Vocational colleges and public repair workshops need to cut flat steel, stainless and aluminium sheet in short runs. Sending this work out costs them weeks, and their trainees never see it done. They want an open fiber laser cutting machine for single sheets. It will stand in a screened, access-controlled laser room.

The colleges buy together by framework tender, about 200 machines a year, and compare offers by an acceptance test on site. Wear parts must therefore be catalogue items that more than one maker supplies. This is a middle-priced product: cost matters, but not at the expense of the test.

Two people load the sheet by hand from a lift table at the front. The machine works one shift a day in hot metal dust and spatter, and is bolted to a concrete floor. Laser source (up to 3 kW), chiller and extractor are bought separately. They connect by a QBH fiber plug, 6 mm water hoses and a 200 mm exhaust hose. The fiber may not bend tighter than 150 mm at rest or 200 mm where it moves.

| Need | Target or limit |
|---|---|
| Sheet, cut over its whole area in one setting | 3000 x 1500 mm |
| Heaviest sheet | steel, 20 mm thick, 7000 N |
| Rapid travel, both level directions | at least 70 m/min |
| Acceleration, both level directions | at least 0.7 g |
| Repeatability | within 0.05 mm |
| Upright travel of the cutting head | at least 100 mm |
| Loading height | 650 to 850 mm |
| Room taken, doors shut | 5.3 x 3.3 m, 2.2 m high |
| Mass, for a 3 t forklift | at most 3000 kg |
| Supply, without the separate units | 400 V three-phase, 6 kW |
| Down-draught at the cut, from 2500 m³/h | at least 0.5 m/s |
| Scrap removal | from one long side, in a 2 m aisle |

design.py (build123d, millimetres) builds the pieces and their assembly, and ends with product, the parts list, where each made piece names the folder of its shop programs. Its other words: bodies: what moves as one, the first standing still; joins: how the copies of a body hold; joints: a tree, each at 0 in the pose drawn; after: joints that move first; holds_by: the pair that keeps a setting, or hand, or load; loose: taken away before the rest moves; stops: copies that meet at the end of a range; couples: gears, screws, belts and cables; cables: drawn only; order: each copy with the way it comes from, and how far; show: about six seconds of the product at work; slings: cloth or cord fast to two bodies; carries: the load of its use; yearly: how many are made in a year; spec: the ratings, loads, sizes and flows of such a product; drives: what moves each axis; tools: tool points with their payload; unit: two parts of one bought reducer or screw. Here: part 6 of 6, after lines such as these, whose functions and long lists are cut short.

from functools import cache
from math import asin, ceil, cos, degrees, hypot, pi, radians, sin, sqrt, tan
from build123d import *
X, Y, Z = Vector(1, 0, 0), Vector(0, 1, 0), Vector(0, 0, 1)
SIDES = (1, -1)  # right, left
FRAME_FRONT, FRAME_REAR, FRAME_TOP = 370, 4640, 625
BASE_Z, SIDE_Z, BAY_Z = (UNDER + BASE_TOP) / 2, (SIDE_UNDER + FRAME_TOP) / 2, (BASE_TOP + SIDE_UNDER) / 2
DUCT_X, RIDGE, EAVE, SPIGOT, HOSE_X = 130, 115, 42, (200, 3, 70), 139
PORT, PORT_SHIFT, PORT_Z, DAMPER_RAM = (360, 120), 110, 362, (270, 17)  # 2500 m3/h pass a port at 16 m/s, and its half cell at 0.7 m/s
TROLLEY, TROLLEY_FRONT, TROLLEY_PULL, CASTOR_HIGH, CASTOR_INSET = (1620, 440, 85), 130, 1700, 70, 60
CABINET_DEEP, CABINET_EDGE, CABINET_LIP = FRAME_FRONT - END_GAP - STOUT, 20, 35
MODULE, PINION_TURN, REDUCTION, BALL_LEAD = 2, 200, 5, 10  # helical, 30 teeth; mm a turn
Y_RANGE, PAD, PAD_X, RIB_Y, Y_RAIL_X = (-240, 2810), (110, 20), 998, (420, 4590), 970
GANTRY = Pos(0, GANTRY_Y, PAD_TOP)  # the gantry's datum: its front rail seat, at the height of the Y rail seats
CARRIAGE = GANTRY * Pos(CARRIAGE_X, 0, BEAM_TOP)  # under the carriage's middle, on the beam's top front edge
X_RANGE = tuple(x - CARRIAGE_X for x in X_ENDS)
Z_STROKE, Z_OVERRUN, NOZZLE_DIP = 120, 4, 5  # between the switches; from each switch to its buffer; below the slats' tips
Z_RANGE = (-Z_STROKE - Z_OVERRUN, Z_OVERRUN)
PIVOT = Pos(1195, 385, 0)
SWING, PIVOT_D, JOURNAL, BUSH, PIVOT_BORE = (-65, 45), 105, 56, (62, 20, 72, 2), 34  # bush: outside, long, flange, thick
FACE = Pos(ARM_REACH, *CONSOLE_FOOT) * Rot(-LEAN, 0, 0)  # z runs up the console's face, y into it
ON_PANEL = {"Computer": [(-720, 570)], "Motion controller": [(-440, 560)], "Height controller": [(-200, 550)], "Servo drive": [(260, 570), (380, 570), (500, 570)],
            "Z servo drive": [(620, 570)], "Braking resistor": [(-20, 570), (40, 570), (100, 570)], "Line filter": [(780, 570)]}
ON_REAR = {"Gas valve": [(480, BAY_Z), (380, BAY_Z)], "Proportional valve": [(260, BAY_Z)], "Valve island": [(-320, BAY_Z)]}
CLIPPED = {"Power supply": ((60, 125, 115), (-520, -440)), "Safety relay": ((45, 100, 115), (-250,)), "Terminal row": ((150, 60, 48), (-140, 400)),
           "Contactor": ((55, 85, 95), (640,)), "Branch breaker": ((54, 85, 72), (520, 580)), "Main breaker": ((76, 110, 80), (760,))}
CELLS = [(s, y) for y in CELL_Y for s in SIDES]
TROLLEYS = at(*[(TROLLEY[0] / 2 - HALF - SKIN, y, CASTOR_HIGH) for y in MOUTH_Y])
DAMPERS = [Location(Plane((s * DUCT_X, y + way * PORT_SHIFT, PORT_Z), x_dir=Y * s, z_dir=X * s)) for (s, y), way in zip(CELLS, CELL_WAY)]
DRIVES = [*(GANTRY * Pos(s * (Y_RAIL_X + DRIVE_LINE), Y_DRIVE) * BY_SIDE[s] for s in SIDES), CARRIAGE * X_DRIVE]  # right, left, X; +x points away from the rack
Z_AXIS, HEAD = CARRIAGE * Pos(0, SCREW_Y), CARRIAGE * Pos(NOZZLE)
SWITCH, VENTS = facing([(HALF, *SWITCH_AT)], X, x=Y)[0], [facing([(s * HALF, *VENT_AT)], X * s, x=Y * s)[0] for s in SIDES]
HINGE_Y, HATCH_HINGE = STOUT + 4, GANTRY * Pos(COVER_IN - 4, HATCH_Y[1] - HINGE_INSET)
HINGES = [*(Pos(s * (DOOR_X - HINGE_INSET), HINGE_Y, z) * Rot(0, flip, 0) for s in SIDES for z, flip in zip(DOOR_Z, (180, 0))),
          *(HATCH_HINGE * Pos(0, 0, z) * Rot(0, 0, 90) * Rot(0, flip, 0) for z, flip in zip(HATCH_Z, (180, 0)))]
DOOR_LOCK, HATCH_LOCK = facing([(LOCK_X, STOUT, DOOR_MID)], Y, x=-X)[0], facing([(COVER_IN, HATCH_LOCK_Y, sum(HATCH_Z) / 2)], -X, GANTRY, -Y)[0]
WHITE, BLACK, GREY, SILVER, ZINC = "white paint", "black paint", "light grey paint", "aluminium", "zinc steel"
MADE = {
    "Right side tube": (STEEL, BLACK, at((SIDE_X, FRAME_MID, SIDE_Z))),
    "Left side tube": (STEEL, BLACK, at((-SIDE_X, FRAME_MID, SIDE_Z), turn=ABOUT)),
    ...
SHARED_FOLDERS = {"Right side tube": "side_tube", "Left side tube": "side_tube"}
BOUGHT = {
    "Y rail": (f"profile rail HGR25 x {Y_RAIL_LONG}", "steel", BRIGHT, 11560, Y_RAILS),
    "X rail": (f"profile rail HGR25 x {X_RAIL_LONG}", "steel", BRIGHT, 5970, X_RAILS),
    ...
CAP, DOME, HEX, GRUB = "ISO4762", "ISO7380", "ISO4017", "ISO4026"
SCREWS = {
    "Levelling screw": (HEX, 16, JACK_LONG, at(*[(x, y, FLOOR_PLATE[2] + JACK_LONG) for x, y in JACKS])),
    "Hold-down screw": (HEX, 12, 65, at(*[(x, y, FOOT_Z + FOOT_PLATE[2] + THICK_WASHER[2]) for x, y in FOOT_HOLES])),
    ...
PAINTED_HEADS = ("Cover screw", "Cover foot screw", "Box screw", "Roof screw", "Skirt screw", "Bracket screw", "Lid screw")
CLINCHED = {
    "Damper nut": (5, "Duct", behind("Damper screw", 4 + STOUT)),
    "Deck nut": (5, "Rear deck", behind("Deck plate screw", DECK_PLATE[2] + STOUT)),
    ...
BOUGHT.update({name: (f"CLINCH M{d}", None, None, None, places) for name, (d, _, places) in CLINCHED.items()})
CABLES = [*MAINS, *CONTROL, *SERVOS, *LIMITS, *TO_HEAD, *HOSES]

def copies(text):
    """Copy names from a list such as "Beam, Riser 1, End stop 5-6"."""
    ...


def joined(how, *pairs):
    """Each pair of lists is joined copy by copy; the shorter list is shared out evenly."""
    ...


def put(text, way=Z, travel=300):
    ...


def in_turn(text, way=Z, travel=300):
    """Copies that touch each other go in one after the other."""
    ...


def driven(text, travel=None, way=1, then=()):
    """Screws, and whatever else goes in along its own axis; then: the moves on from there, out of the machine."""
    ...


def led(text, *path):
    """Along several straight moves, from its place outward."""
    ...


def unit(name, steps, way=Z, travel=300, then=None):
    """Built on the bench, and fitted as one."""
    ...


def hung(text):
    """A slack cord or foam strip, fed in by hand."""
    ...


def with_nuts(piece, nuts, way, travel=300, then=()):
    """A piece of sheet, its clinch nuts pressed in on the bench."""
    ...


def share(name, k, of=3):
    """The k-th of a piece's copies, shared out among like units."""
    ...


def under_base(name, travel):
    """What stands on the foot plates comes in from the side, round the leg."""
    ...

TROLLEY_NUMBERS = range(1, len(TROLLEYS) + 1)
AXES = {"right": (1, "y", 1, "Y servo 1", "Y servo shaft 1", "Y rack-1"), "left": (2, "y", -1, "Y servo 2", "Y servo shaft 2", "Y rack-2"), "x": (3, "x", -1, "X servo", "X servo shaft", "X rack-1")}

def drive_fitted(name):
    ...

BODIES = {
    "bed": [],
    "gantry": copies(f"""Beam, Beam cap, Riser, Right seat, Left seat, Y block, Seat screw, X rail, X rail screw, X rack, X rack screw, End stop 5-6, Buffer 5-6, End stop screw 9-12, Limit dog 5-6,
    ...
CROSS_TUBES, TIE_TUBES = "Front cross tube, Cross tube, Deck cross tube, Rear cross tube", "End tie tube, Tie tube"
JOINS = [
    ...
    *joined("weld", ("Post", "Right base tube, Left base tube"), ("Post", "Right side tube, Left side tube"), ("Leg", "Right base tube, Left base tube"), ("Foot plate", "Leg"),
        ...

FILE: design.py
            ("Spacer 11, Spacer 13, Spacer 15", "End tie tube 2"), ("Spacer 12, Spacer 14, Spacer 16", "Rear cross tube"), ("Earth stud 2", "Rear cover"), ("Earth stud 6-7", "Right door, Left door"),
            ("Cabinet", "Right cabinet end, Left cabinet end, Door frame, Hinge pin 1-4"), ("Mullion", "Door frame"), ("Door rib", "Right door, Left door"),
            ("Stay stud", "Right door, Ball beam, Left door, Ball beam, Hatch stop, Hatch"), ("Right cabinet end", "Earth stud 3-4"), ("Left cabinet end", "Earth stud 5"),
            ("Ball beam", "Cabinet, Right cabinet end, Left cabinet end"), ("Hinge eye", "Right door, Left door, Hatch"),
            ("Tray bracket 1-4", "Front tray"), ("Tray bracket 5-7, Tray end", "Rear tray"), ("Rear cover", "Rear cover end"),
            ("Beam", "Beam cap"), ("Right cover", "Right cover face, Right cover wall"), ("Right cover face", "Hinge pin 5-6, Hatch stop"),
            ("Left cover", "Left cover face, Motor hood"), ("Motor hood", "Motor hood wall"),
            ("Box roof", "Box back, Chain collar"), ("Cover lug 1-8", "Right box side, Left box side, Right console side, Left console side"), ("Cover lug 9-14", "Right box side, Left box side"),
            ("Pivot web", "Pivot plate"), ("Pivot web", "Pivot housing"), ("Pivot hub", "Arm cheek, Arm belly, Arm back"), ("Arm cheek", "Arm belly"), ("Arm cheek", "Arm back"),
            ("Arm post", "Arm cheek, Arm belly, Arm back, Keyboard shelf"), ("Neck", "Keyboard shelf, Console"), ("Console", "Right console side, Left console side"),
            ("Console base", "Console, Right console side, Left console side")),
    *joined("rests", *(("Slat", f"Comb {k}, Comb {k + 4}, Comb {k + 8}") for k in (1, 4)), ("Burn shield", "Cross tube"), ("Keyboard, Mouse", "Keyboard shelf")),
    *joined("press", ("Pivot bush", "Pivot housing"), ("Lower bearing inner ring", "Ball screw"), ("Dowel 1-8", "Riser"), ("Dowel 9-12", "Saddle front"), ("Dowel 13-16", "Z base"), ("Dowel 17-18", "Nut seat"),
            *((nuts, sheets) for nuts, (_, sheets, _) in CLINCHED.items())),
    *joined("glue", ("Window", "Box front"), ("Door magnet", "Mullion"), ("Z buffer", "Z bearing plate"), ("Z stop sleeve", "Z foot"), ("Door gasket", "Door frame"), ("Notch seal, Port seal", "Mounting panel")),
    *joined("snap", ("Power supply, Safety relay, Terminal row 1", "DIN rail 1"), ("Terminal row 2, Contactor, Branch breaker, Main breaker", "DIN rail 2")),
    *joined("clamp", ("Fiber plug", "Cutting head"), ("Reducer input", "Y servo shaft, X servo shaft"), ("Coupling", "Ball screw, Z servo shaft")),
]

BED_FRAME = [
    *put("Right base tube"), *in_turn(TIE_TUBES), *put("Left base tube"), *put("Trolley guide", -Z), *put("Leg", -Z), *put("Foot plate", -Z), *put("Post"), *put("Conduit"),
    *(step for k in (1, 2, 3) for step in with_nuts(f"Duct {k}", share("Damper nut", k), Z, then=[Z * 300])),
    *put("Duct tail"), *put("Duct cap", -Y), *put("Spigot plate", Y),
    *put("Spigot", Y), *put("Right side tube, Left side tube"), *put(CROSS_TUBES), *put("Duct ridge, Duct lid"), *put("Hopper side, Hopper side mirrored", Z, 600),
    *put("Hopper end, Hopper end mirrored, Long hopper end, Long hopper end mirrored", Z, 600), *put("Comb"),
    *put("Right edge tube, Left edge tube"), *put("Front edge tube"), *put("Ball strip"), *put("Rail pad, Rail pad mirrored"), *put("Rear rail pad, Rear rail pad mirrored"), *driven("Spacer, Earth stud 1", 30),
    *under_base("Levelling screw", 70), *driven("Levelling nut", 30), *put("Floor plate", -Z, 50), *under_base("Hold-down washer", 40), *under_base("Hold-down screw", 90)]
UNDER_EAVES = [step for side in SIDES for step in led(", ".join(f"Damper {k + 1}" for k, (s, _) in enumerate(CELLS) if s == side), X * 270 * side, Z * 600)]
Y_GUIDES = [*UNDER_EAVES, *driven("Damper screw", 60, then=[Z * 600]), *put("Y rail, Y rack"), *driven("Y rail screw, Y rack screw"), *put("Y block", -Y, 700), *put("Limit dog 1-4", Z, 50),
            *driven("Dog screw 1-8"), *put("End stop 1-4", Z, 100), *driven("End stop screw 1-8"), *driven("Buffer 1-4", 11)]
CLADDING = [
    *put("Front right cladding, Rear right cladding", X), *put("Front left cladding, Rear left cladding", -X), *driven("Cladding screw"),
    *unit("front tray", [*put("Front tray"), *put("Tray bracket 1-4", -Z, 100)], X), *unit("rear tray", [*put("Rear tray"), *put("Tray bracket 5-7", -Z, 100), *put("Tray end", Y)], X),
    *driven("Skirt screw, Bracket screw"), *led("Tray trim", X * 30, Z * 200)]
TABLE = [*put("Burn shield"), *put("Slat", Z, 85), *with_nuts("Rear deck", "Deck nut", Z, then=[Z * -150]), *driven("Deck screw"), *put("Deck plate"), *driven("Deck plate screw"),
         *put("Ball unit 6-15", Z, 60), *driven("Ball strip screw, Ball unit screw")]


def sensors_fitted(numbers):
    return [*driven(f"Limit sensor {numbers}, Sensor nut {numbers}, Sensor locknut {numbers}", 80)]


GANTRY_FRAME = [*put("Beam"), *put("Beam cap 1", X), *put("Beam cap 2", -X), *unit("right riser", [*put("Riser 1"), *driven("Dowel 1-4", 20)], -Z), *unit("left riser", [*put("Riser 2"), *driven("Dowel 5-8", 20)], -Z),
                *put("Right seat, Left seat", -Z), *driven("Tie bolt"), *put("Striker 1-4", -Z, 50), *driven("Striker screw 1-8"), *driven("Oiler 1-2", 60, -1), *sensors_fitted("1-2"),
                *put("Distributor 1-2"), *driven("Distributor screw 1-4"), *put("Trunking", Y), *driven("Trunking screw")]
X_GUIDES = [*put("X rail 1, X rack"), *put("X rail 2", -Y), *driven("X rail screw, X rack screw"), *put("X block", -X, 400), *put("Limit dog 5-6", Z, 50), *put("End stop 5-6", Z, 100),
            *driven("Dog screw 9-12, End stop screw 9-12"), *driven("Buffer 5-6", 11)]
SADDLE = [*unit("saddle front", [*put("Saddle front"), *driven("Dowel 9-12", 20)], -Y), *driven("Saddle screw 9-16"),
          *unit("saddle top", [*put("Saddle top"), *put("Striker 5-6", -Z, 50), *driven("Striker screw 9-12"), *driven("Oiler 3", 60, -1), *sensors_fitted("3-4"), *put("Distributor 3"), *driven("Distributor screw 5-6")]),
          *driven("Saddle screw 1-8, Saddle joint screw")]
Z_UNIT = [
    *unit("z base", [*put("Z base"), *driven("Dowel 13-16", 20), *sensors_fitted("5-6"), *put("Z rail", -Y), *driven("Z rail screw"), *put("Z block", -Z, 400)], -Y), *driven("Z base screw"),
    *unit("z foot", [*put("Z foot"), *put("Z stop sleeve", Z, 30)], -Z, 60), *driven("Z foot screw"),
    *unit("ball screw", [*put("Ball screw, Ball nut"), *put("Nut seat", -Z, 320), *driven("Dowel 17-18", 20), *driven("Ball nut screw"), *put("Lower bearing inner ring, Lower bearing outer ring", -Z, 30)], Z, 400),
    *unit("bearing plate", [*put("Z bearing plate"), *put("Z buffer", -Z, 30)], Z, 100), *driven("Bearing plate screw"),
    *put("Bearing shim", Z, 70), *put("Upper bearing inner ring 1, Upper bearing outer ring 1", Z, 70), *put("Upper bearing inner ring 2, Upper bearing outer ring 2", Z, 70), *put("Bearing locknut", Z, 50), *put("Z motor mount", Z, 100),
    *put("Coupling", Z, 100), *put("Z servo, Z servo shaft", Z, 100), *driven("Z motor screw"), *put("Z slide", -Y), *driven("Z block screw, Nut seat screw"),
    *put("Limit vane", -X, 100), *put("Distributor 4", X, 100), *driven("Vane screw, Distributor screw 7-8"), *with_nuts("Chain fork", "Fork nut", -Y), *driven("Fork screw"),
    *put("Cutting head", -Y), *driven("Head screw"), *put("Nozzle", -Z, 20), *put("Fiber plug", Z, 60)]
CHAIN_WAYS = [
    *put("Sensor box 1", Y), *driven("Sensor box screw 1-2"), *put("Chain shelf", Y), *driven("Shelf screw"), *put("Shelf trim", Z, 100),
    *unit("chain post", [*put("Chain post"), *driven("Post nut", 150), *put("Sensor box 2", -Y, 60), *driven("Sensor box screw 3-4")], Y), *driven("Chain post screw"),
    *unit("x chain", [*put("X chain"), *put("Chain nut 5-8", X, 40)], -X, 1300), *driven("Chain screw 5-8"),
    *with_nuts("Chain hanger", "Hanger nut", X, then=[X * -150]), *driven("Hanger screw"), *put("Oil pump", X), *driven("Pump screw"),
    *unit("y chain", [*put("Y chain"), *put("Chain nut 1-4", Y, 40)], -Y, 2100), *driven("Chain screw 1-4", then=[X * 200]), *with_nuts("Tray lid", "Lid nut", Z, 60, [Z * -60]), *driven("Lid screw")]
WAY_COVERS = [*put("Front bellows, Rear bellows", Z, 100), *driven("Y bellows screw 1-8", 150),
              *driven("Y bellows screw 9-10, Y bellows screw 13-14", 60, then=[Y * -400]), *driven("Y bellows screw 11-12, Y bellows screw 15-16", 60, then=[Y * 400]), *put("Right beam bellows, Left beam bellows"), *driven("X bellows screw")]
ELECTRICS = [
    *with_nuts("Mounting panel", "Panel nut", -Y), *driven("Panel bolt"), *put("Notch seal, Port seal, Earth nut 1", -Y, 60), *put("DIN rail, Wiring duct, " + ", ".join(ON_PANEL), -Y), *driven("DIN screw, Duct screw, Case screw"), *put(", ".join(CLIPPED), -Y),
    *driven("Board pillar", 30), *put("Interface board", -Y), *driven("Board screw"),
    *unit("cabinet", [*put("Cabinet"), *driven("Cabinet nut", 10, then=[Y * 100]), *with_nuts("Right cabinet end", "Grille nut 1-4, Grille nut 9-12", X),
                      *with_nuts("Left cabinet end", "Grille nut 5-8", -X), *in_turn("Left door, Right door", -Y), *put("Hinge pin 1, Hinge pin 3, Hinge eye 1, Hinge eye 3", Y, 500),
                      *led("Hinge pin 2, Hinge pin 4, Hinge eye 2, Hinge eye 4", Y * 100, Z * -50, Y * 400), *put("Door rib", Y, 400),
                      {"group": "door frame", "steps": [*put("Door frame"), *put("Mullion", -Y)]}, {"put": ["@door frame"], "path": [(0, 100, 0), (0, 0, -12), (0, 400, 0)]},
                      *led("Ball beam", Z * -50, Y * 300), *driven("Earth stud 3-7, Earth nut 3-7", 30, then=[Y * 400]), *driven("Stay stud 1-4", 30, then=[Z * -80, Y * 400]),
                      *hung("Door gasket, Door stay"), *driven("Stay nut 1-4", 30, then=[X * 50, Z * -80, Y * 400]),
                      *led("Door magnet", X * -40, Y * 400), *put("Door lock, Door cam", Y, 400), *put("Door lock bezel", -Y, 30), *driven("Filter fan, Outlet grille", 100),
                      *put("Main switch, Main switch knob", X, 120), *driven("Grille screw"), *put("Ball unit 1-5", Z, 60), *driven("Ball beam screw")], Z, CABINET_LIP - 1, Y * -500),
    *driven("Cabinet screw")]
REAR = [
    *unit("rear cover", [*put("Rear cover"), *driven("Entry nut, Earth stud 2", 150), *put("Rear cover end", Z, 700), *put(", ".join([*ON_REAR, "Earth nut 2"]), -Y), *put("Filter regulator", Y), *driven("Valve screw"),
                         *put("Mains inlet, Entry frame, Air inlet", Y, 100), *driven("Entry screw"), *put("Air inlet nut", -Y, 150)], Y),
    *driven("Rear cover bolt")]
COVERS = [
    *driven("Cover pillar", 60),
    *unit("right cover", [*put("Right cover"), *put("Right cover face", X), *put("Right cover wall", -X), *led("Hatch stop", X * -60, Z * -400), *put("Hatch", X, 60),
                          *led("Hinge pin 5-6, Hinge eye 5-6", X * -60, Z * -400), *led("Hatch lock, Hatch cam", X * -60, Z * -400), *put("Hatch lock bezel", X, 30),
                          *driven("Stay stud 5-6", 30, then=[X * -60, Z * -400]), *hung("Hatch stay"), *driven("Stay nut 5-6", 30, then=[X * -60, Z * -400])], X, 30, Z * 700),
    *unit("left cover", [*put("Left cover"), *put("Left cover face", -X), *put("Motor hood", X), *put("Motor hood wall", X)], -X, 50, Y * 600), *driven("Cover screw, Cover foot screw"),
    *unit("right box side", [*put("Right box side"), *put("Cover lug 1-2, Cover lug 9-11", -X, 30)], X, 30, Z * 800),
    *unit("left box side", [*put("Left box side"), *put("Cover lug 3-4, Cover lug 12-14", X, 30)], -X, 30, Z * 800), *driven("Box screw 1-3, Box screw 6-8"),
    *unit("box roof", [*put("Box roof"), *put("Box back", -Z), *put("Chain collar")], Z, 500), *driven("Roof screw"),
    *unit("z chain", [*put("Z chain"), *put("Chain nut 9-10", -Z, 40)], Z, 500), *driven("Chain screw 9-10, Z chain screw"),
    *unit("box front", [*put("Box front"), *put("Window", Y, 60)], -Y), *driven("Box screw 4-5, Box screw 9-10")]
BEHIND_SCREEN = Plane(FACE).y_dir
CONSOLE_ARM = [
    *unit("pivot", [*put("Pivot plate"), *put("Pivot web", X), *put("Pivot housing", -Z), *driven("Pivot bush", 80), *driven("Swing stop")], X), *driven("Pivot bolt"),
    *unit("arm", [*put("Pivot hub"), *with_nuts("Arm belly", "Elbow nut", X, then=[Z * 150]), *put("Arm back", X, 30), *put("Arm cheek 1", Y), *put("Arm cheek 2", -Y), *put("Arm post"), *put("Keyboard shelf"), *put("Neck"), *put("Console"),
                  *put("Console base", Y), *put("Right console side", X), *put("Left console side", -X), *put("Cover lug 5-8", BEHIND_SCREEN, 60)], -Z, 70, X * 500),
    *put("Pivot retainer", Z, 60), *put("Grommet", Z, 60), *driven("Retainer screw", 60, then=[X * 100, Y * -200]), *put("Elbow cover", X), *driven("Elbow screw"), *put("Monitor", Y, 200), *put("Stop collar", X, 30), *driven("Push button, Stop button", 60),
    *driven("Button nut", 40, -1), *put("Console back", BEHIND_SCREEN), *driven("Console screw, Monitor screw"), *put("Keyboard, Mouse", -Y)]
SCRAP = [step for k in TROLLEY_NUMBERS for step in unit(f"trolley {k}", [
    *put(f"Scrap trolley {k}"), *put(share("Castor", k), -Z, 30), *put(share("Castor nut", k), Z, 30), *put(f"Bow handle {k}", -X), *driven(share("Handle screw", k))], -X, TROLLEY_PULL)]

CUTTING_Z = NOZZLE_DIP - Z_STROKE + 4  # the nozzle stands 1 over a sheet of 3

product = {
    "name": "Fiber laser cutting machine",
    "yearly": 200,
    "pieces": {
        **{name: {"folder": SHARED_FOLDERS.get(name, name.lower().replace(" ", "_")), "material": material, "finish": finish} for name, (material, finish, _) in MADE.items()},
        **{name: {key: value for key, value in zip(("bought", "material", "finish", "grams", "threads"), (*row[:4], *row[5:])) if value} for name, row in BOUGHT.items()},
        **{name: {"bought": f"{standard} M{d}x{length}", "finish": WHITE if name in PAINTED_HEADS else "blackened steel" if standard == CAP else ZINC} for name, (standard, d, length, _) in SCREWS.items()}},
    "bodies": BODIES,
    "joins": JOINS,
    "joints": [
        {"name": "y", "type": "slide", "on": "bed", "moves": "gantry", "at": tuple(GANTRY.position), "axis": [0, 1, 0], "range": Y_RANGE},
        {"name": "x", "type": "slide", "on": "gantry", "moves": "carriage", "at": tuple(CARRIAGE.position), "axis": [1, 0, 0], "range": X_RANGE},
        {"name": "z", "type": "slide", "on": "carriage", "moves": "head", "at": tuple(Z_AXIS.position), "axis": [0, 0, 1], "range": Z_RANGE},
        *({"name": f"{name} {part}", "type": "hinge", "on": "gantry" if axis == "y" else "carriage", "moves": f"{name} {part}", "at": tuple(DRIVES[k - 1].position), "axis": [0, 0, 1]}
          for name, (k, axis, *_) in AXES.items() for part in ("pinion", "rotor")),
        {"name": "z screw", "type": "hinge", "on": "carriage", "moves": "z screw", "at": tuple(Z_AXIS.position), "axis": [0, 0, 1]},
        # The console stays put by the friction of its bushes under its own weight, about 10 N m.
        {"name": "console", "type": "hinge", "on": "bed", "moves": "console", "at": tuple(PIVOT.position), "axis": [0, 0, 1], "range": SWING},
        {"name": "right door", "type": "hinge", "on": "bed", "moves": "right door", "at": tuple(HINGES[0].position), "axis": [0, 0, 1], "range": [0, 90], "after": {"door cam": 90}},
        {"name": "left door", "type": "hinge", "on": "bed", "moves": "left door", "at": tuple(HINGES[2].position), "axis": [0, 0, -1], "range": [0, 90], "after": {"door cam": 90, "right door": 90}},
        {"name": "hatch", "type": "hinge", "on": "gantry", "moves": "hatch", "at": tuple(HATCH_HINGE.position), "axis": [0, 0, 1], "range": [0, 90], "after": {"hatch cam": 90}},
        {"name": "door cam", "type": "hinge", "on": "right door", "moves": "door cam", "at": tuple(DOOR_LOCK.position), "axis": [0, 1, 0], "range": [0, 90], "holds_by": copies("Door cam, Door lock")},
        {"name": "hatch cam", "type": "hinge", "on": "hatch", "moves": "hatch cam", "at": tuple(HATCH_LOCK.position), "axis": [1, 0, 0], "range": [0, 90], "holds_by": copies("Hatch cam, Hatch lock")},
        {"name": "main switch", "type": "hinge", "on": "bed", "moves": "switch knob", "at": tuple(SWITCH.position), "axis": [1, 0, 0], "range": [-90, 0], "holds_by": copies("Main switch knob, Main switch")},
        *({"name": f"trolley {k}", "type": "slide", "on": "bed", "moves": f"trolley {k}", "at": tuple(TROLLEYS[k - 1].position), "axis": [-1, 0, 0], "range": [0, TROLLEY_PULL], "loose": True}
          for k in TROLLEY_NUMBERS)],
    "stops": [*({"joint": "console", "at": angle, "between": ["Pivot retainer-1", stop]} for angle, stop in zip(SWING, copies("Swing stop"))),
              *({"joint": "z", "at": end, "between": copies(pair)} for end, pair in zip(Z_RANGE, ("Nut seat, Z stop sleeve", "Z slide, Z buffer 1")))],
    "couples": [
        *({"follows": f"{name} pinion", "drive": axis, "ratio": hand * 360 / PINION_TURN, "between": [f"Pinion-{k}", rack], "unit": True} for name, (k, axis, hand, _, _, rack) in AXES.items()),
        *({"follows": f"{name} rotor", "drive": f"{name} pinion", "ratio": REDUCTION, "between": [f"Reducer input-{k}", f"Reducer output-{k}"], "unit": True} for name, (k, *_) in AXES.items()),
        {"follows": "z screw", "drive": "z", "ratio": -360 / BALL_LEAD, "between": ["Ball screw-1", "Ball nut-1"], "unit": True}],
    "slings": [*([copy, "bed", "gantry"] for copy in copies("Front bellows, Rear bellows, Y chain")), *([copy, "gantry", "carriage"] for copy in copies("Right beam bellows, Left beam bellows, X chain")),
               ["Z chain-1", "carriage", "head"], ["Door stay-1", "bed", "right door"], ["Door stay-2", "bed", "left door"], ["Hatch stay-1", "gantry", "hatch"]],
    # Forces are motor torque x 5 x 0.95 over the pinion's radius, and torque x 0.9 through the lead of 10.
    "drives": [{"joint": "y", "by": ["Y servo-1", "Y servo shaft-1"], "rated": 2140, "peak": 6400, "speed": 1333},
               {"joint": "x", "by": ["X servo-1", "X servo shaft-1"], "rated": 710, "peak": 2130, "speed": 1333},
               {"joint": "z", "by": ["Z servo-1", "Z servo shaft-1"], "rated": 710, "peak": 2130, "speed": 500, "brake": True}],
    "tools": [{"on": "Nozzle-1", "at": tuple(HEAD.position), "payload_kg": 0}],
    # 400 V, three phases, 32 A: mains inlet, main switch, main breaker, line filter, terminal row.
    # Earth: studs on frame, cabinet, both doors and rear cover; the mounting panel by its earth terminals; gantry and carriage by the motor cables.
    # 400 V, 16 A: branch breaker and contactor, to the four amplifiers (14 A peak for each Y and X motor, 5 A for Z), each with a power and an encoder cable.
    # The amplifiers of X and of both Y motors each have a braking resistor: 120 J a stop, against 300 W.
    # 24 V, 10 A, first supply: computer, and the monitor through its cable.
    # 24 V, 10 A, second supply: controllers, fan and safety relay, and through that relay the interface board (fuse 3 A).
    # The board's relays switch the Z brake (0.4 A, in the Z power cable), the gas valves, the oil pump and the laser's enable.
    # The six limit sensors and the oil pump hang on two junction boxes, whose trunks end on the board. The height controller feeds the head; the motion controller drives the valve island and the proportional valve.
    # The stop button's two contacts go to the safety relay (stop category 1). Two instant contacts open the source's two-channel interlock by a cable of their own;
    # the third drops the board (Z brake, gas) and has the controller brake all axes. After 0.3 s the delayed contacts take the amplifiers' torque and drop the contactor.
    # The top console button resets the relay, by two cores of the stop button's cable and through the contactor's mirror contact.
    # Oxygen passes the proportional valve and then its solenoid, whose check valve keeps nitrogen at 25 bar out of both. Water cools the fiber plug and then the head.
    # Through four distributors the pump oils the three racks, the twelve guide blocks and the ball nut. Source, chiller and exhaust fan stand apart: their lines end at the rear cover.
    # A cable of several cores, and a pair of leads to a button or sensor, is drawn as one line
    "cables": CABLES,
    "order": [*BED_FRAME, *Y_GUIDES, *CLADDING, *TABLE, *unit("gantry", GANTRY_FRAME), *driven("Seat screw"), *drive_fitted("right"), *drive_fitted("left"),
              *X_GUIDES, *SADDLE, *drive_fitted("x"), *Z_UNIT, *CHAIN_WAYS, *ELECTRICS, *WAY_COVERS, *REAR, *COVERS, *CONSOLE_ARM, *SCRAP],
    "show": [{"move": {"y": 500, "x": 200}, "seconds": 0.8}, {"move": {"z": CUTTING_Z}, "seconds": 0.5}, {"move": {"x": 1300}, "seconds": 1.1, "steady": True},
             {"move": {"y": 1700}, "seconds": 1.1, "steady": True}, {"move": {"x": 900, "y": 2100}, "seconds": 0.6, "steady": True}, {"move": {"x": 200}, "seconds": 0.7, "steady": True},
             {"move": {"y": 500}, "seconds": 1.4, "steady": True}, {"move": {"z": 0}, "seconds": 0.4}, {"move": {"x": 0, "y": 0}, "seconds": 0.7}],
    "carries": [{"on": copies("Slat"), "newtons": 7000}],  # a whole sheet of steel, 20 thick
    "spec": {"grams": 2300000, "volts": 400, "watts": 6000,
             "flows": [{"of": "air", "in": tuple((damper * Pos(0, 0, 10)).position), "out": [0, FRAME_REAR + SPIGOT[2] / 2, BAY_Z], "bore": PORT[1] - 10} for damper in DAMPERS]},  # fume, from each cell
}
